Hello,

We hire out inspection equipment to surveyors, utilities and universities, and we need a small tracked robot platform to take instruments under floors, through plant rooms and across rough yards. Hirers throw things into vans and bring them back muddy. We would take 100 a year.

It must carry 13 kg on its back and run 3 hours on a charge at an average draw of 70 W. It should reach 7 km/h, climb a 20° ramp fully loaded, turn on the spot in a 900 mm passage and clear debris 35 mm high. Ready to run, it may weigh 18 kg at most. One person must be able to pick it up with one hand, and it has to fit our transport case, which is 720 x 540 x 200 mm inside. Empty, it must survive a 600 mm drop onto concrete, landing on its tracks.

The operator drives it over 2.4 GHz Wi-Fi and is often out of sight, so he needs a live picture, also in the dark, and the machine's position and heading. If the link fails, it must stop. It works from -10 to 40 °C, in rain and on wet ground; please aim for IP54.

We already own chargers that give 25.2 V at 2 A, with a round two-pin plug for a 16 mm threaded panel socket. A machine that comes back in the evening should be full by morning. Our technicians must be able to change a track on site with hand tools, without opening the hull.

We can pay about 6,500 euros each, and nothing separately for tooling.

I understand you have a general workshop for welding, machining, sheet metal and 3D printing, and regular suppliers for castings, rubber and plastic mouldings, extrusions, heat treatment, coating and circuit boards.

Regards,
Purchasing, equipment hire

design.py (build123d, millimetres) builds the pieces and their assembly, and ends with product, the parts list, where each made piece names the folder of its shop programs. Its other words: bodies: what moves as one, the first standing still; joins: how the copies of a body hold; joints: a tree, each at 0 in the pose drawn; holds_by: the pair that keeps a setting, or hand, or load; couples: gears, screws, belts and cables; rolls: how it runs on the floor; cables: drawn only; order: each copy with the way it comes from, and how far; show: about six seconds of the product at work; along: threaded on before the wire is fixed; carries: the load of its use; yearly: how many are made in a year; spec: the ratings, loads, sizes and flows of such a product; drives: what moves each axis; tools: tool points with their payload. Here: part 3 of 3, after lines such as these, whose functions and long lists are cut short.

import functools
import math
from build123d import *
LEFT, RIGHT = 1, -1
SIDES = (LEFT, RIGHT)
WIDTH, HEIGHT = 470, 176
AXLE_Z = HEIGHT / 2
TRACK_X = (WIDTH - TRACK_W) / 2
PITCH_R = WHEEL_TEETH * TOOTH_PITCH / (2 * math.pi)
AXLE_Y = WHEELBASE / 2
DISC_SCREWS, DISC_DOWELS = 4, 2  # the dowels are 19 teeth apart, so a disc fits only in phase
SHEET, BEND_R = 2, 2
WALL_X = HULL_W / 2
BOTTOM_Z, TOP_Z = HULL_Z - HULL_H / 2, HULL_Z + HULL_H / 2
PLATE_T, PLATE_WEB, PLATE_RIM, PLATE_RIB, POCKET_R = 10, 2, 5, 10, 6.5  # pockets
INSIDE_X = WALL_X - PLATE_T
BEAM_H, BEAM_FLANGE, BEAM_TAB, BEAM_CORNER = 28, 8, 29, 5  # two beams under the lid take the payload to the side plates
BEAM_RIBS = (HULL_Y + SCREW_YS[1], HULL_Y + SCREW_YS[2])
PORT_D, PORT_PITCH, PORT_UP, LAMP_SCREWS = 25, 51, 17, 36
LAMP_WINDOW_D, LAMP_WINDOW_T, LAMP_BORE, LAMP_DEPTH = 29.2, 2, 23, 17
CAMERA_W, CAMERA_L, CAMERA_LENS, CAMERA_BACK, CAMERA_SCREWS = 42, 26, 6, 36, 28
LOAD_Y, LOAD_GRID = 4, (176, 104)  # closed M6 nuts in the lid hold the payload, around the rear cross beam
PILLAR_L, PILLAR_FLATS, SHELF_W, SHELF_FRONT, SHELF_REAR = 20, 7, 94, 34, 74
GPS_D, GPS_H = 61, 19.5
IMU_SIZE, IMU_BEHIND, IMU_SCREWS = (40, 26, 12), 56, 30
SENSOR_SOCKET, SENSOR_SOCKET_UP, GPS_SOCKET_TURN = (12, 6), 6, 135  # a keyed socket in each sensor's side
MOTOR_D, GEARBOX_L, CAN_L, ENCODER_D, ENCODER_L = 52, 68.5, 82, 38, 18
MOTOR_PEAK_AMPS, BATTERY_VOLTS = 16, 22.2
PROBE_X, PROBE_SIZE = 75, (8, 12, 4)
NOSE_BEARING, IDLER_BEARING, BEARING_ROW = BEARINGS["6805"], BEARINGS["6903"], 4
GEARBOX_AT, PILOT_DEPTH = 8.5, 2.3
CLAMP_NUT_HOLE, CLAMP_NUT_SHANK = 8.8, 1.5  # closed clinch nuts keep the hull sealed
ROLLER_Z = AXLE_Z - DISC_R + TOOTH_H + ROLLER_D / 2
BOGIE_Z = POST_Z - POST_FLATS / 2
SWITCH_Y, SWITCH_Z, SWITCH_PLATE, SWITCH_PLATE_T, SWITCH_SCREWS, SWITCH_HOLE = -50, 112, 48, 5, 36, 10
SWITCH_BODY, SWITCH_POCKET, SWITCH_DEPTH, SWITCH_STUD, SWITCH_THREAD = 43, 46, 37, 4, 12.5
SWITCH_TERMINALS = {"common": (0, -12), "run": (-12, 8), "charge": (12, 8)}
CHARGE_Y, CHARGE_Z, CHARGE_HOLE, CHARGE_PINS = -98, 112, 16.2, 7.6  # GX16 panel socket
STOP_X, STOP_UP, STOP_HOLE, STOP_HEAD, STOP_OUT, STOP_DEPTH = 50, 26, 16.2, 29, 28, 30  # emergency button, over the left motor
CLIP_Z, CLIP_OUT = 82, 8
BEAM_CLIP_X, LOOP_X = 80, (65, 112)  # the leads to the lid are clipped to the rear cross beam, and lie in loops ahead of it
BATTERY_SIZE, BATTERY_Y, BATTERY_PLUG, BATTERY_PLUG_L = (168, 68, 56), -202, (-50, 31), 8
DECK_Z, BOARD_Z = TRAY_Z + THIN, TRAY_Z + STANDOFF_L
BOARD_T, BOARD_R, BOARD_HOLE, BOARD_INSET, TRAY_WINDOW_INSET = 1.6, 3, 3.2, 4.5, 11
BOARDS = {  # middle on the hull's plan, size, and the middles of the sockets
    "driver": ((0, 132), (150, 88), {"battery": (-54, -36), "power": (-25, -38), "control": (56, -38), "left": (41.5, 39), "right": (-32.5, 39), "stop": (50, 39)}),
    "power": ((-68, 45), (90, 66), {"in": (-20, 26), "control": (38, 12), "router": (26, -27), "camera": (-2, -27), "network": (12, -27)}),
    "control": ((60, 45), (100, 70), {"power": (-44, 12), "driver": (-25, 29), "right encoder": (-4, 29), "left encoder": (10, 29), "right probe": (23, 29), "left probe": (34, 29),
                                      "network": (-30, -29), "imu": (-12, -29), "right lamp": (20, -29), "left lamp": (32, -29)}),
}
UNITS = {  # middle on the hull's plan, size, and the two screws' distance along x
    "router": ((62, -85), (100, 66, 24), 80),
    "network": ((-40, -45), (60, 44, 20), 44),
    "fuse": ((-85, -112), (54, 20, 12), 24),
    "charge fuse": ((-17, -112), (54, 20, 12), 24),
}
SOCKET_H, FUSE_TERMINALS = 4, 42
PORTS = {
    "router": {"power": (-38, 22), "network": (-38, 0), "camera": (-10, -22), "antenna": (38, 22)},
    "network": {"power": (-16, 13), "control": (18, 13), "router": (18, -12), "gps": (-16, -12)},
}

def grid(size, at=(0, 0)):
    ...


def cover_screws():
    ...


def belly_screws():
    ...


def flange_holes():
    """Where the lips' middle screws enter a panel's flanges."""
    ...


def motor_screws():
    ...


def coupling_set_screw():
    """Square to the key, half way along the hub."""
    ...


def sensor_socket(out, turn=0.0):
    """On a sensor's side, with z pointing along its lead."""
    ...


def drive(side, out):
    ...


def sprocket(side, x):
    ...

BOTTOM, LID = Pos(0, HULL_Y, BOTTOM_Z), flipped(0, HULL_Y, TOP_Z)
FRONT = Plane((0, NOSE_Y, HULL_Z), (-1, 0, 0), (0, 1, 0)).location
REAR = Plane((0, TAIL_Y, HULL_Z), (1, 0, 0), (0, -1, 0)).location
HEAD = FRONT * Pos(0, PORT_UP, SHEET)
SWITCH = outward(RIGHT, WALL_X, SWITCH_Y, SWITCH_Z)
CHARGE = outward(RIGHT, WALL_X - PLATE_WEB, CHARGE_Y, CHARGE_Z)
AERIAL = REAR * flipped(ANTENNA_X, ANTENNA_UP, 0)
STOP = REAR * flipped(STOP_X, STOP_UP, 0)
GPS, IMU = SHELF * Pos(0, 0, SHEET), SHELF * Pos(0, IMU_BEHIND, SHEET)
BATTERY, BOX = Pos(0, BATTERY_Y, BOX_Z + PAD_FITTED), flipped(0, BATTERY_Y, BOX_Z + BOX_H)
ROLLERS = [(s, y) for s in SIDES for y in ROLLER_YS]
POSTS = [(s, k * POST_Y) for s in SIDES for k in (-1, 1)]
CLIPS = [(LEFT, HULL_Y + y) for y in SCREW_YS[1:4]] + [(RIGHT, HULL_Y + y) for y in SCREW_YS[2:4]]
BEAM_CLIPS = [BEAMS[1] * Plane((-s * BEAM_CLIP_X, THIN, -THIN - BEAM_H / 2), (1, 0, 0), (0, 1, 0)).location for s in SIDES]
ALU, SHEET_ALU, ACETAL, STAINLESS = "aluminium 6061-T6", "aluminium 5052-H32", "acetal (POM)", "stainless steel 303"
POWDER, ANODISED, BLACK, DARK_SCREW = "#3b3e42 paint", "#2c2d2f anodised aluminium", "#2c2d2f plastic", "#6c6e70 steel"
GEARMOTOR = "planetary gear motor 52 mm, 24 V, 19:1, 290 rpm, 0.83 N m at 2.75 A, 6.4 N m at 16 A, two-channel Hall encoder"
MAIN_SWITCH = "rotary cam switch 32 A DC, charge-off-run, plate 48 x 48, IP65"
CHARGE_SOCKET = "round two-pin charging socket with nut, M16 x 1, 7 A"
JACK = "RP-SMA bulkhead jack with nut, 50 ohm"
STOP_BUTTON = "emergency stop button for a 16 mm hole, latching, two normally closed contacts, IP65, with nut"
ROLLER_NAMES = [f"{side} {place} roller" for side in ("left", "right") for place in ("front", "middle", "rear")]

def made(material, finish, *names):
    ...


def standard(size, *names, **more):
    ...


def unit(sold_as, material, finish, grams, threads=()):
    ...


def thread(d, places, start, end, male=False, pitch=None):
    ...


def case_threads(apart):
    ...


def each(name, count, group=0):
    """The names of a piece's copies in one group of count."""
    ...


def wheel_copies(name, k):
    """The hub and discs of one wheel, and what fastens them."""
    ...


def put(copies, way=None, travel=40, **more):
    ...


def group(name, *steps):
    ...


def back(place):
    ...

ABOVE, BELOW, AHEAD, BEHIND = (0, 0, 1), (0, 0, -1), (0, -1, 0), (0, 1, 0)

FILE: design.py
def side_steps(k):
    """One side plate with its drive, idler and bogie, built on the bench."""
    side, name, n = SIDES[k], ("left", "right")[k], k + 1
    out, inside, radial = (side, 0, 0), (-side, 0, 0), tuple(sprocket(side, 0).y_axis.direction)
    row = lambda bearing: [put(f"{bearing} bearing inner ring-{r}, {bearing} bearing outer ring-{r}", inside, 35) for r in range(BEARING_ROW * n, BEARING_ROW * k, -1)]
    rollers = [group(f"roller {r + 1}", put(f"Roller-{r + 1}"), put(f"Roller bush-{2 * r + 1}", inside, 15), put(f"Roller bush-{2 * r + 2}", out, 15)) for r in range(3 * k, 3 * k + 3)]
    fittings = [put("Handle-1", out), put(each("Handle screw seal", 2), inside), put(each("Handle screw", 2), inside), put(each("Cable clip", 3), inside)] if side == LEFT else [
        put("Switch body-1", inside), put("Switch plate-1", out), put(each("Switch screw", 4), out), put("Switch knob-1", out),
        put("Charge socket-1", inside), put("Charge socket nut-1", out), put("Socket cap-1", out), put("Cable clip-4, Cable clip-5", inside)]

    def discs(wheel):
        return [put(each(f"{wheel} dowel", DISC_DOWELS, k), inside, 45),
                group(f"{name} {wheel.lower()} disc", put(f"{wheel} outer disc-{n}"), put(each(f"{wheel} insert", DISC_SCREWS, k), inside, 15)), put(f"@{name} {wheel.lower()} disc", out),
                put(f"{wheel} inner disc-{n}", inside), put(each(f"{wheel} screw washer", DISC_SCREWS, k), inside, 15), put(each(f"{wheel} screw", DISC_SCREWS, k), inside, 50)]

    return [
        group(f"{name} side",
              put(f"{name.capitalize()} side plate-1"), put(each("Block nut", 2, k), inside, 10), put(each("Block dowel", 2, k), out, 15), put(f"Side gasket-{n}", inside), *fittings,
              group(f"{name} drive",
                    put(f"Drive housing-{n}"),
                    group(f"{name} shaft", put(f"Drive shaft-{n}"), put(f"Thrust washer-{n}", out, 40)), put(f"@{name} shaft", inside, 90),
                    put(f"Shaft seal-{n}", out, 30), put(f"Coupling slider-{n}", inside, 50),
                    group(f"{name} motor", put(f"Gearbox-{n}, Drive motor-{n}, Encoder-{n}, Gearbox shaft-{n}"), put(f"Key-{n}", radial, 10),
                          put(f"Coupling hub-{n}", out, 30), put(f"Coupling set screw-{n}", back(sprocket(side, 0) * coupling_set_screw()), 10)),
                    put(f"@{name} motor", inside, 45), put(each("Motor screw", 4, k), out, 75), put(f"Housing O-ring-{n}", inside, 180)),
              put(f"@{name} drive", out, 180), put(each("Housing screw seal", 4, k), inside, 10), put(each("Housing screw", 4, k), inside, 30),
              put(f"Motor probe-{n}", ABOVE), put(f"Hub key-{n}", radial, 10),
              group(f"{name} block", put(f"Tension block-{n}"), put(f"Idler axle-{n}", inside, 60)),
              put(f"@{name} block", out), put(each("Block washer", 2, k), out, 15), put(each("Block screw", 2, k), out),
              put(f"Jack lug-{n}", out), put(each("Lug screw", 2, k), out), put(f"Jack screw-{n}", BEHIND, 50),
              # The pins stand in the outer rail, and washers and rollers are threaded on them
              group(f"{name} bogie",
                    put(f"Outer bogie rail-{n}"), put(each("Roller pin", 3, k), out, 75), put(each("Roller washer", 6, k)[1::2], inside, 70),
                    *[step for roller in rollers for step in (roller, put(f"@{roller['group']}", inside, 70))], put(each("Roller washer", 6, k)[::2], inside, 20),
                    put(f"Inner bogie rail-{n}", inside), put(each("Pin screw", 3, k), inside, 20),
                    put(each("Bogie post", 2, k), ABOVE), put(each("Strap screw", 4, k), BELOW), put(each("Post O-ring", 2, k), inside, 15)),
              put(f"@{name} bogie", out), put(each("Post washer", 2, k), inside), put(each("Post screw", 2, k), inside),
              group(f"{name} sprocket", put(f"Sprocket hub-{n}"), *row("Nose"), *discs("Sprocket")),
              put(f"@{name} sprocket", out, 70), put(f"Shaft washer-{n}", out, 10), put(f"Shaft end screw-{n}", out, 20), put(f"Hub set screw-{n}", radial, 20),
              group(f"{name} idler", put(f"Idler hub-{n}"), *row("Idler"), put(f"Idler washer-{n}", out, 10), *discs("Idler")),
              put(f"@{name} idler", out, 50), put(f"Idler end screw-{n}", out)),
        put(f"@{name} side", ABOVE, 120)]


def between_steps(screw, count):
    """Screws that go outward into the side plates."""
    return [put(each(screw, count, k), (-side, 0, 0), 15) for k, side in enumerate(SIDES)]


def cover_steps(k):
    """A cover's screws: those along its sides, in its front lip, in its rear lip."""
    names, places = each("Cover screw", 16, k), [(BOTTOM, LID)[k] * p for p in cover_screws()]
    return [put(names[a:b], back(places[a]), 15) for a, b in ((0, 10), (10, 13), (13, 16))]


def panel_steps(k, end):
    """The nut under each of a panel's flanges, and the gasket and its spacer on it."""
    return [put(name, back(end * place * turn), 10) for piece, turn in (("Flange nut", Rot(0, 180, 0)), ("Lip gasket", Rot()), ("Lip spacer", Rot())) for name, place in zip(each(piece, 2, k), flange_holes())]


def driven(distance):
    turn = round(math.degrees(distance / PITCH_R), 1)
    return {"roll": distance, "left sprocket": turn, "right sprocket": turn}


def lead(d, colour, *corners):
    """A cable inside the hull along straight runs, bent at each corner."""
    corners = [Vector(c) for c in corners]
    ways = [(b - a).normalized() for a, b in zip(corners, corners[1:])]
    through = [(corners[0], ways[0])]
    for corner, before, after in zip(corners[1:], ways, ways[1:]):
        reach = 3.2 * d * math.tan(math.radians(before.get_angle(after)) / 2)
        through += [(corner - before * reach, before), (corner + after * reach, after)]
    through.append((corners[-1], ways[-1]))
    return {"d": d, "finish": f"{colour} plastic", "through": [["hull", [round(v, 2) for v in at], [round(v, 3) for v in way]] for at, way in through]}


def plug(board, socket, aside=0.0):
    (x, y), _, sockets = BOARDS[board]
    return (x + sockets[socket][0] + aside, y + sockets[socket][1], BOARD_Z + BOARD_T)


def port(name, socket):
    (x, y), size, _ = UNITS[name]
    return (x + PORTS[name][socket][0], y + PORTS[name][socket][1], DECK_Z + size[2] + SOCKET_H)


def over(at, z):
    return (at[0], at[1], z)


def hop(d, colour, start, end, z, *via):
    """Up from one socket, across at height z, and down into another."""
    return lead(d, colour, start, over(start, z), *[(x, y, z) for x, y in via], over(end, z), end)


def spot(place, *at):
    return tuple((place * Pos(*at)).position)

def lid_lead(side, colour, socket, end):
    """From a socket under the lid, round a loose loop between the cross beams, through its clip and down to the deck."""
    mouth, way, (inner, outer) = Vector(spot(socket, 0, 0, SOCKET_H)), socket.z_axis.direction, [side * x for x in LOOP_X]
    front, rear, under_beam = BEAM_RIBS[0], spot(BEAM_CLIPS[0], 0, 0, CLIP_OUT)[1], TOP_Z - SHEET - BEAM_H - 12
    loop = [over(p, mouth.Z) for p in ((inner, front), (outer, front), (outer, rear), (end[0], rear))]
    return lead(3, colour, mouth, mouth + way * (inner - mouth.X) / way.X, *loop, (end[0], rear, under_beam), over(end, under_beam), end)


def harness():
    """Power runs along the right wall, signals along the left."""
    wall, tail = INSIDE_X - CLIP_OUT, -GEARBOX_L - CAN_L
    plus, minus = [spot(BATTERY, BATTERY_PLUG[0] + k * 5.5, BATTERY_SIZE[1] / 2 + BATTERY_PLUG_L, BATTERY_PLUG[1]) for k in (-1, 1)]
    fuse_in, fuse_out, charge_out, charge_in = [(x + k * FUSE_TERMINALS / 2, y, DECK_Z + size[2] + SOCKET_H) for (x, y), size, _ in (UNITS["fuse"], UNITS["charge fuse"]) for k in (1, -1)]
    common, run, charge = [spot(SWITCH, *p, -PLATE_WEB - SWITCH_DEPTH - SWITCH_STUD) for p in SWITCH_TERMINALS.values()]
    charge_minus, charge_plus = [spot(CHARGE, 0, k * CHARGE_PINS / 2, -12) for k in (-1, 1)]
    feed_plus, feed_minus = plug("driver", "battery", 3.6), plug("driver", "battery", -3.6)
    jack, stop = spot(AERIAL, 0, 0, -SHEET - 8), spot(STOP, 0, 0, -STOP_DEPTH)
    camera_supply, camera_net = [spot(HEAD, k * 10, -CAMERA_W / 2 - SOCKET_H, CAMERA_BACK - 12) for k in (1, -1)]
    cables = [
        lead(4, "red", plus, (plus[0], -140, plus[2]), over(fuse_in, plus[2]), fuse_in),
        lead(4, "red", fuse_out, over(fuse_out, common[2]), (-84, -84, common[2]), (-84, *common[1:]), common),
        lead(4, "red", run, (-100, *run[1:]), (-100, -8, 108), (-wall, 20, CLIP_Z + 4), (-wall, 108, CLIP_Z + 4), (-110, 118, 112), over(feed_plus, 112), feed_plus),
        lead(4, "black", minus, (minus[0], -141, minus[2]), (-51, -126, minus[2]), (-51, -92, minus[2]), (-125, -76, CLIP_Z - 10), (-wall, -48, CLIP_Z - 4), (-wall, 116, CLIP_Z - 4), (-105, 128, 100), over(feed_minus, 100), feed_minus),
        lead(2, "red", charge_plus, (-128, *charge_plus[1:]), (-100, charge_in[1], 110), over(charge_in, 110), charge_in),
        lead(2, "red", charge_out, over(charge_out, 110), (-40, -86, 110), (-80, -78, 110), (-104, *charge[1:]), charge),
        lead(2, "black", charge_minus, (-120, *charge_minus[1:]), (-96, -102, 94), (-48, -102, 100), (minus[0], -136, minus[2] + 3), (minus[0], minus[1], minus[2] + 3)),
        hop(3.5, "red", plug("driver", "power"), plug("power", "in"), 92),
        hop(3, "orange", plug("power", "control"), plug("control", "power"), 90),
        hop(3, "violet", plug("power", "router"), port("router", "power"), 104),
        hop(3, "orange", plug("power", "network"), port("network", "power"), 96),
        lead(3, "orange", plug("power", "camera"), over(plug("power", "camera"), 115), (-70, -132, 115), (-122, -160, 100), (-122, -252, 100), (-100, camera_supply[1], 66), over(camera_supply, 66), camera_supply),
        hop(3, "grey", plug("control", "driver"), plug("driver", "control"), 92),
        hop(3, "grey", plug("control", "network"), port("network", "control"), 96),
        hop(4, "blue", port("network", "router"), port("router", "network"), 100),
        lead(4, "blue", port("router", "camera"), over(port("router", "camera"), 104), (60, -132, 104), (120, -160, 92), (120, -252, 92), (100, camera_net[1], 66), over(camera_net, 66), camera_net),
        lead(2.5, "black", port("router", "antenna"), over(port("router", "antenna"), 100), (wall, -45, CLIP_Z + 5), (wall, 120, CLIP_Z + 5), (jack[0], 180, jack[2]), jack),
        lead(2, "white", plug("driver", "stop"), over(plug("driver", "stop"), stop[2]), stop),
        lid_lead(RIGHT, "black", GPS * sensor_socket(GPS_D / 2, GPS_SOCKET_TURN), port("network", "gps")),
        lid_lead(LEFT, "grey", IMU * sensor_socket(IMU_SIZE[0] / 2), plug("control", "imu")),
    ]
    for side, name in zip(SIDES, ("left", "right")):
        lamp, socket, z = spot(HEAD, -side * (PORT_PITCH - LAMP_BORE / 2), 0, LAMP_DEPTH - 2), plug("control", f"{name} lamp"), CLIP_Z - 2 - 2 * side
        cables += [
            *[hop(2.5, colour, plug("driver", name, k * 2.5), spot(drive(side, GEARBOX_AT), k * side * 14, 18, tail - 5), 127 + 3 * k) for k, colour in ((-1, "red"), (1, "black"))],
            hop(3, "grey", plug("control", f"{name} encoder"), spot(drive(side, GEARBOX_AT), 0, ENCODER_D / 2 + 4, tail - 13), 138, (8 + side * 4, 170)),
            hop(2, "white", plug("control", f"{name} probe"), (side * PROBE_X, AXLE_Y, AXLE_Z + MOTOR_D / 2 + PROBE_SIZE[2]), 133, (84 + side * 2, 190)),
            lead(2.5, "yellow", socket, over(socket, 94 - 2 * side), (wall, 10, z), (wall, -136, z), (134, -160, z + 22), (134, -252, lamp[2] + 3 * (1 - side)), (lamp[0], -252, lamp[2] + 3 * (1 - side)), (lamp[0], -266, lamp[2]), lamp),
        ]
    return cables


product = {
    "name": "Tracked mobile robot platform",
    "yearly": 100,
    "pieces": {
        **made(SHEET_ALU, POWDER, "Lid", "Bottom cover", "Front panel", "Rear panel", "Top plate", "Inner bogie rail", "Outer bogie rail"),
        **made(SHEET_ALU, "aluminium", "Sensor shelf", "Camera bracket", "Battery box", "Battery cradle", "Cross beam", "Electronics tray"),
        **made(ALU, ANODISED, "Left side plate", "Right side plate", "Drive housing", "Sprocket hub", "Idler hub", "Tension block", "Jack lug", "Bogie post"),
        **made(ALU, "aluminium", "Lamp housing", "Camera bezel"),
        **made(ACETAL, BLACK, "Sprocket inner disc", "Sprocket outer disc", "Idler inner disc", "Idler outer disc", "Roller", "Handle"),
        **made("stainless steel 420", "stainless steel", "Drive shaft", "Idler axle"),  # the shaft is hardened under its seal; the axle is hardened and tempered for the rated drop of 600 mm
        **made(STAINLESS, "stainless steel", "Coupling hub", "Roller pin"),
        **made("phosphor bronze", "bronze", "Coupling slider"),  # greased
        **made("foam", "black foam", "Side gasket", "Lip gasket", "Battery pad", "Battery buffer"),
        **made("rubber EPDM", "black rubber", "Top gasket"),
        **made("ABS", "#3b3e42 plastic", "GPS window"),
        **made("acrylic", "clear", "Lamp window"),
        **made("FR4", "green plastic", "Driver board", "Power board", "Controller board"),
        **standard("ISO7380 M4x8", "Cover screw", "Belly screw", "Panel screw", "Shelf screw", "Tray screw", "Beam screw", "Cradle screw", finish=DARK_SCREW),
        **standard("ISO7380 M4x10", "Top screw", "Strap screw", finish=DARK_SCREW),
        **standard("ISO7380 M4x10", "Shaft end screw", finish="stainless steel"),
        **standard("ISO7380 M4x16", "Switch screw", "Lug screw", finish=DARK_SCREW),
        **standard("ISO7380 M3x6", "Sensor screw", "Camera screw", "Board screw", "Unit screw"),
        **standard("ISO7380 M3x8", "Bracket screw"),
        **standard("ISO7380 M5x12", "Idler end screw", finish="blackened steel"),
        **standard("ISO7045 M2.5x8", "Lamp screw", finish="stainless steel"),
        **standard("ISO4762 M3x35", "Sprocket screw"),
        **standard("ISO4762 M3x40", "Idler screw", finish=DARK_SCREW),
        **standard("ISO4762 M4x20", "Housing screw"),
        **standard("ISO4026 M6x10", "Hub set screw", finish=DARK_SCREW),
        **standard("ISO4026 M4x4", "Coupling set screw"),
        **standard("ISO7380 M5x45", "Jack screw", finish=DARK_SCREW),
        **standard("ISO4762 M6x25", "Block screw", finish=DARK_SCREW),
        **standard("ISO4762 M10x25", "Post screw"),
        **standard("ISO4762 M6x30", "Handle screw"),
        **standard("ISO10642 M5x16", "Motor screw", "Pin screw"),
        **standard("ISO10511 M4", "Box nut"),
        **standard("ISO7089 M6", "Block washer", finish=DARK_SCREW),
        **standard("ISO7089 M10", "Roller washer", "Post washer"),
        **standard("ISO2338 4x40", "Sprocket dowel", "Idler dowel"),
        **standard("ISO2338 6x12", "Block dowel"),
        **standard("INSERT M3x6", "Sprocket insert", "Idler insert"),
        **standard("CLINCH M4", "Flange nut", "Lid nut"),
        **standard("STANDOFF M4x8", "Tray standoff"),
        **standard("STANDOFF M3x8", "Board standoff"),
        **standard("STUD M4x12", "Box stud"),
        **standard("BEARING 6805", "Nose bearing inner ring", "Nose bearing outer ring"),
        **standard("BEARING 6903", "Idler bearing inner ring", "Idler bearing outer ring"),
        **standard("ORING 58x1.5", "Housing O-ring"),
        **standard("ORING 13.5x1.5", "Post O-ring"),
        **standard("ORING 26x1.5", "Lamp O-ring"),
        "Track": unit("timing belt 555H, 63.5 wide, endless, polyurethane on steel cords, with 37 welded cleats and guide lugs", "rubber", "black rubber", 560),
        "Housing screw seal": unit("bonded seal M4, 4.9 x 8.6 x 1, steel ring with nbr lip", "mild steel", "zinc steel", 0.25),
        "Handle screw seal": unit("bonded seal M6, 6.7 x 11 x 1, steel ring with nbr lip", "mild steel", "zinc steel", 0.35),
        "Thrust washer": unit("plain thrust washer 12 x 18 x 1, plastic", "filled pa6 with solid lubricant", "dark grey plastic", 0.2),
        "Idler washer": unit("large or penny washer M5, 20 x 1.2", "mild steel", "blackened steel", 2.8),
        "Shaft washer": unit("large or penny washer M4, 16 x 1.2, stainless", "stainless steel 304", "stainless steel", 1.8),
        **dict.fromkeys(("Sprocket screw washer", "Idler screw washer"), unit("large or penny washer ISO7093 M3, 9 x 0.8, zinc steel", "mild steel", "zinc steel", 0.35)),
        "Lip spacer": unit("nylon spacer washer M4, 4.2 x 7 x 1.4", "PA6", "black plastic", 0.04),
        **dict.fromkeys(("Block nut", "Load nut"), unit("closed-end self-clinching nut M6, stainless, for a hole of 8.8", "stainless steel 304", "stainless steel", 6, thread(6, [(0, 0)], 0.1 - CLAMP_NUT_SHANK, 11.5 - CLAMP_NUT_SHANK))),
        "Pillar": unit("hexagon standoff M4 x 20, female-female, 7 across flats, brass", "brass", "brass", 5.6, thread(4, [(0, 0)], 0, 10) + thread(4, [(0, 0)], PILLAR_L, 10)),
        "Roller bush": unit("flanged plain bush 10 x 12 x 10, flange 18, plastic", "filled pa6 with solid lubricant", "dark grey plastic", 0.7),
        **dict.fromkeys(("Key", "Hub key"), unit("parallel key DIN6885 A 4 x 4 x 16, steel C45", "steel C45", "bright steel", 1.9)),
        "Shaft seal": unit("rotary shaft seal 12 x 18 x 4, type AS, nbr", "rubber", "black rubber", 1),
        "Gearbox": unit(GEARMOTOR, "steel", "steel", 600, thread(5, motor_screws(), 0, -10.5)),
        "Drive motor": unit(GEARMOTOR, "zinc steel", "grey zinc steel", 620),
        "Encoder": unit(GEARMOTOR, "ABS", "black plastic", 25),
        "Gearbox shaft": unit(GEARMOTOR, "steel C45", "steel", 30),
        "Motor probe": unit("NTC thermistor probe 10 k, surface type", "epoxy", "black plastic", 2),
        "Switch plate": unit(MAIN_SWITCH, "ABS", "black plastic", 10),
        "Switch body": unit(MAIN_SWITCH, "PA6", "grey plastic", 80, thread(4, grid((SWITCH_SCREWS, SWITCH_SCREWS)), -PLATE_WEB, -PLATE_WEB - SWITCH_THREAD)),
        "Switch knob": unit(MAIN_SWITCH, "PA6", "black plastic", 8),
        "Charge socket": unit(CHARGE_SOCKET, "zinc alloy, nickel plated", "nickel", 12, thread(16, [(0, 0)], 0, 11.5, True, 1)),
        "Charge socket nut": unit(CHARGE_SOCKET, "brass, nickel plated", "nickel", 1.4, thread(16, [(0, 0)], 0, 2, pitch=1)),
        "Socket cap": unit("push-on dust cap for a 16 mm panel socket", "rubber", "black rubber", 1.5),
        "Antenna jack": unit(JACK, "brass", "brass", 4, thread(6.35, [(0, 0)], 0, 6.5, True, 0.7)),
        "Antenna nut": unit(JACK, "brass", "brass", 0.5, thread(6.35, [(0, 0)], 0, 2, pitch=0.7)),
        "Stop button": unit(STOP_BUTTON, "PA6", "red plastic", 20, thread(16, [(0, 0)], 0, -12, True, 1)),
        "Stop nut": unit(STOP_BUTTON, "PA6", "black plastic", 1, thread(16, [(0, 0)], 0, 2, pitch=1)),
        "Antenna": unit("stub antenna 2.4 GHz, right angle, RP-SMA", "TPE", "dark grey plastic", 5, thread(6.35, [(0, 0)], 0, 5, pitch=0.7)),
        "LED lamp": unit("white LED lamp 5 V 1 W on a star board, with 22 mm reflector", "aluminium", "chrome", 4),
        "Camera glass": unit("glass window 20 x 2", "glass", "clear", 1.6),
        "Camera": unit("network camera module 640 x 480, 30 frames a second, with audio, 5 V 2.5 W", "ABS", "black plastic", 60, thread(3, [(k * CAMERA_SCREWS / 2, 0) for k in (-1, 1)], 0, -6)),
        "GPS receiver": unit("GPS receiver puck, 5 Hz, 5 V 0.5 W, with keyed socket", "PC", "black plastic", 90, thread(3, [(0, 0)], 0, 6)),
        "Inertial unit": unit("nine-axis inertial sensor module, 50 Hz, 5 V 0.2 W, with keyed socket", "ABS", "red plastic", 15, case_threads(IMU_SCREWS)),
        "Router": unit("wireless router module 802.11n, 12 V 4 W", "ABS", "white plastic", 110, case_threads(UNITS["router"][2])),
        "Network module": unit("two-port serial-to-network module, 5 V 1 W", "ABS", "blue plastic", 45, case_threads(UNITS["network"][2])),
        "Fuse holder": unit("blade fuse holder with 30 A fuse", "PA6", "black plastic", 18, case_threads(UNITS["fuse"][2])),
        "Charge fuse holder": unit("blade fuse holder with 5 A fuse", "PA6", "black plastic", 18, case_threads(UNITS["charge fuse"][2])),
        "Battery": unit("lithium polymer battery pack 6S, 22.2 V 10 Ah, 50 A, with protection board, thermistor and two-pin plug", "lithium polymer", "blue plastic", 1350),
        **dict.fromkeys(("Cable clip", "Beam clip"), unit("self-adhesive cable clip, 17 x 12", "PA6", "white plastic", 1)),
    },
    "bodies": {
        "hull": ["Bottom cover-1"],
        **{f"{name} sprocket": wheel_copies("Sprocket", k) + each("Nose bearing outer ring", BEARING_ROW, k)
           + [f"{piece}-{k + 1}" for piece in ("Hub key", "Hub set screw", "Shaft washer", "Shaft end screw", "Drive shaft", "Thrust washer", "Coupling slider", "Coupling hub", "Coupling set screw", "Key", "Gearbox shaft")]
           for k, name in enumerate(("left", "right"))},
        **{f"{name} idler": wheel_copies("Idler", k) + each("Idler bearing outer ring", BEARING_ROW, k) for k, name in enumerate(("left", "right"))},
        **{name: [f"Roller-{k + 1}", *each("Roller bush", 2, k)] for k, name in enumerate(ROLLER_NAMES)},
        "knob": ["Switch knob-1"],
    },
    # Clinch studs, standoffs and screws that enter the hull without a seal of their own are set in sealant, screws in metal threads are thread-locked,
    # and the switch, the stop button, the charging socket and the antenna jack bring their own gaskets: none of this is drawn
    "joins": [
        *[[copy, sheet, "press"] for sheet, copies in (("Bottom cover-1", each("Tray standoff", 6)), ("Battery cradle-1", each("Box stud", 4)), ("Lid-1", each("Lid nut", 4) + each("Load nut", 4)),
                                                       ("Front panel-1", each("Flange nut", 2)), ("Rear panel-1", each("Flange nut", 2, 1)), ("Electronics tray-1", each("Board standoff", 12)),
                                                       ("Left side plate-1", each("Block nut", 2) + each("Block dowel", 2)), ("Right side plate-1", each("Block nut", 2, 1) + each("Block dowel", 2, 1))) for copy in copies],
        *[[f"{a}-{n}", f"{b}-{n}", how] for n in (1, 2) for a, b, how in (
            ("Shaft seal", "Drive housing", "press"), ("Idler axle", "Tension block", "press"),
            ("Motor probe", "Drive motor", "glue"), ("LED lamp", "Lamp housing", "glue"), ("Lamp window", "Lamp housing", "glue"))],
        *[[copy, f"{name} {seat}-{k + 1}", "press"] for name in ("Sprocket", "Idler") for k in (0, 1) for piece, seat, count in (("dowel", "hub", DISC_DOWELS), ("insert", "outer disc", DISC_SCREWS))
          for copy in each(f"{name} {piece}", count, k)],
        *[[copy, f"{wheel} hub-{k + 1}", "press"] for wheel, bearing in (("Sprocket", "Nose"), ("Idler", "Idler")) for k in (0, 1) for copy in each(f"{bearing} bearing outer ring", BEARING_ROW, k)],
        *[[f"Roller bush-{k + 1}", f"Roller-{k // 2 + 1}", "press"] for k in range(12)],
        *[[f"Cable clip-{k + 1}", "Left side plate-1" if side == LEFT else "Right side plate-1", "glue"] for k, (side, _) in enumerate(CLIPS)],
        *[[copy, "Cross beam-2", "glue"] for copy in each("Beam clip", 2)],
        ["Side gasket-1", "Left side plate-1", "glue"], ["Side gasket-2", "Right side plate-1", "glue"], ["GPS window-1", "Top plate-1", "glue"], ["Top gasket-1", "Lid-1", "glue"],
        ["Camera bezel-1", "Front panel-1", "glue"], ["Camera glass-1", "Camera bezel-1", "glue"], ["Socket cap-1", "Charge socket-1", "press"],
        ["Battery pad-1", "Battery cradle-1", "glue"], *[[copy, "Battery box-1", "glue"] for copy in ["Battery pad-2", *each("Battery buffer", 6)]],
        *[[copy, sheet, "glue"] for k, sheet in enumerate(("Front panel-1", "Rear panel-1")) for copy in each("Lip gasket", 2, k)],
    ],
    # Each idler is drawn as set and clamped (130 N in the track, its two screws at 9 N m); its 31 mm of travel is not a joint
    "joints": [
        *[{"name": f"{name} {wheel}", "type": "hinge", "on": "hull", "moves": f"{name} {wheel}", "at": [side * TRACK_X, y, AXLE_Z], "axis": [1, 0, 0]}
          for side, name in zip(SIDES, ("left", "right")) for wheel, y in (("sprocket", AXLE_Y), ("idler", -AXLE_Y))],
        *[{"name": name, "type": "hinge", "on": "hull", "moves": name, "at": [side * TRACK_X, y, ROLLER_Z], "axis": [1, 0, 0]} for name, (side, y) in zip(ROLLER_NAMES, ROLLERS)],
        {"name": "main switch", "type": "hinge", "on": "hull", "moves": "knob", "at": [-WALL_X, SWITCH_Y, SWITCH_Z], "axis": [1, 0, 0], "range": [-60, 60], "holds_by": ["Switch knob-1", "Switch body-1"]},
    ],
    # The tracks run round their wheels and turn the rollers by friction on their teeth; they are drawn standing still on the hull
    "couples": [
        *[{"follows": f"{name} idler", "drive": f"{name} sprocket", "between": [f"Idler outer disc-{k + 1}", f"Sprocket outer disc-{k + 1}"], "belt": f"Track-{k + 1}"} for k, name in enumerate(("left", "right"))],
        *[{"follows": name, "drive": f"{name.split()[0]} {wheel}", "between": [f"Roller-{k + 1}", f"{wheel.capitalize()} inner disc-{k // 3 + 1}"], "belt": f"Track-{k // 3 + 1}"}
          for k, (name, wheel) in enumerate(zip(ROLLER_NAMES, 2 * ("idler", "sprocket", "sprocket")))],
    ],
    "rolls": {"along": [0, -1, 0], "wheels": []},
    "drives": [{"joint": f"{name} sprocket", "by": [f"Gearbox-{k + 1}", f"Gearbox shaft-{k + 1}"], "rated": 0.83, "peak": 6.4, "speed": 290 * 6, "brake": False} for k, name in enumerate(("left", "right"))],
    "tools": [{"on": "Lid-1", "at": [0, LOAD_Y, TOP_Z], "payload_kg": 13}],
    "carries": [{"on": ["Lid-1"], "newtons": 128}],
    # Rails
    #   22.2 V, 30 A: battery, fuse, main switch (run), driver board; 2.5 mm2 silicone wire. The switch isolates the standing robot.
    #   25.2 V, 2 A charge: charge socket, 5 A fuse, main switch (charge), 30 A fuse, battery; 0.5 mm2 wire.
    #   12 V, 1 A: power board (fed through a 2 A fuse on the driver board) to the router.
    #   5 V, 2 A: power board to controller, camera and network module; on from there to encoders, lamps, inertial unit and GPS receiver.
    # Loads and inputs
    #   Each motor, 2.75 A rated and 16 A peak: one bridge of the driver board, which limits it to 16 A, by a red and a black 1.5 mm2 lead.
    #   Stop: a relay in each motor's lead takes it off its bridge and shorts it on the operator's stop, a lost link, a hung controller or loss of power. No holding brakes.
    #   Stop button: its closed contacts carry the coil current of both relays, from the driver board's stop socket.
    #   Encoders (4 cores), motor probes (2), inertial unit (4), lamps (2), driver board (4: two commands, battery level, ground) and network module (3): the controller board's sockets.
    #   GPS receiver: the network module's second port. Network module and camera: the router, by patch leads. Antenna: the router, by coaxial lead.
    # Plugs: the 12 V outlet (Mini-Fit Jr) and the driver's lead (Micro-Fit) each have a kind that fits no other socket.
    # The loops in the GPS and inertial leads let the lid rise 300 mm; both are then unplugged at the sensors.
    # Leads of several cores are drawn as one, and without their plugs
    "cables": harness(),
    "order": [
        put("Bottom cover-1"), put(each("Tray standoff", 6), BELOW, 20),
        *side_steps(0), *side_steps(1), cover_steps(0)[0], put(each("Belly screw", len(belly_screws())), BELOW, 15),
        put("Track-1", in_place="wound"), put("Track-2", in_place="wound"),  # with the idlers backed off, the limp belts go over the wheels from the side, lugs and all
        group("cradle", put("Battery cradle-1"), put(each("Box stud", 4), BELOW, 20), put("Battery pad-1", ABOVE)), put("@cradle", ABOVE, 130), *between_steps("Cradle screw", 2),
        group("tray", put("Electronics tray-1"), put(each("Board standoff", 12), BELOW, 15), put("Driver board-1, Power board-1, Controller board-1", ABOVE), put(each("Board screw", 12), ABOVE),
              put("Router-1, Network module-1, Fuse holder-1, Charge fuse holder-1", ABOVE), put(each("Unit screw", 8), BELOW, 15)),
        put("@tray", ABOVE, 130), put(each("Tray screw", 6), ABOVE, 20),
        put(each("Cross beam", 2), ABOVE, 50), *between_steps("Beam screw", 4), put(each("Beam clip", 2), AHEAD, 15), put("Battery-1", ABOVE, 130),
        group("box", put("Battery box-1"), put("Battery pad-2", BELOW, 70), put(each("Battery buffer", 6), BELOW, 70)), put("@box", ABOVE, 130), put(each("Box nut", 4), ABOVE, 20),
        group("lamps", put(each("Lamp housing", 2)), put(each("LED lamp", 2), AHEAD, 20), put(each("Lamp window", 2), AHEAD, 10), put(each("Lamp O-ring", 2), AHEAD, 10)),
        group("nose", put("Front panel-1"), *panel_steps(0, FRONT), put("Camera bezel-1", BEHIND), put("Camera glass-1", BEHIND), put("@lamps", BEHIND), put(each("Lamp screw", 4), AHEAD, 15),
              group("camera", put("Camera-1"), put("Camera bracket-1", BEHIND), put(each("Camera screw", 2), BEHIND)), put("@camera", BEHIND), put(each("Bracket screw", 4), BEHIND)),
        put("@nose", (0, -1, 1), 80), put(each("Panel screw", 4), AHEAD, 15),
        group("tail", put("Rear panel-1"), *panel_steps(1, REAR), put("Antenna jack-1", AHEAD), put("Antenna nut-1", BEHIND),
              put("Stop button-1", BEHIND), put("Stop nut-1", AHEAD)),
        put("@tail", (0, 1, 1), 40), put(each("Panel screw", 4, 1), BEHIND, 15), *cover_steps(0)[1:],
        group("sensors", put("Sensor shelf-1"), put("GPS receiver-1, Inertial unit-1", ABOVE), put(each("Sensor screw", 3), BELOW), put(each("Pillar", 4), ABOVE), put(each("Shelf screw", 4), BELOW)),
        group("top", put("Lid-1"), put(each("Lid nut", 4), BELOW, 10), put(each("Load nut", 4), BELOW, 10), put("Top gasket-1", ABOVE), put("Top plate-1", ABOVE), put("GPS window-1", BELOW), put("@sensors", BELOW), put(each("Top screw", 8), ABOVE, 15)),
        put("@top", ABOVE, 70), *cover_steps(1), put("Antenna-1", BEHIND, 20),
    ],
    "show": [
        {"move": {"main switch": 60}, "seconds": 0.5},
        {"light": True, "seconds": 0.3},
        {"move": driven(900), "seconds": 2.6},
        {"move": driven(-300), "seconds": 2.6},
        {"move": driven(0), "seconds": 1},
    ],
    "spec": {
        "size": [None, 640, HEIGHT],  # 470 wide over the tracks; the sprockets' bosses stand 7 beyond each
        "grams": 13500, "volts": BATTERY_VOLTS, "watts": 70, "run_hours": 3,
        "loads": [
            {"joint": "left sprocket", "newton_metres": 6.4},
            {"on": "Handle-1", "newtons": 420, "way": [1, 0, 0]},
            {"on": "Roller-1", "newtons": 400, "way": [0, 0, 1]},  # over a kerb, with its payload
            # The rated drop of 600 mm: the wheels alone take it up in 6 mm of track; landing flat, the rollers share it, three to two posts
            *[{"on": hub, "newtons": 7600, "way": [0, 0, 1]} for hub in ("Sprocket hub-1", "Idler hub-1")],
            *[{"on": roller, "newtons": 3300, "way": [0, 0, 1]} for roller in ("Roller-1", "Roller-2")],
            *[{"on": post, "newtons": 5000, "way": [0, 0, 1], "at": [side * TRACK_X, y, BOGIE_Z]} for post, (side, y) in zip(each("Bogie post", 4), POSTS)],
            {"on": "Battery cradle-1", "newtons": 1500, "way": [0, 0, -1]},
        ],
    },
}
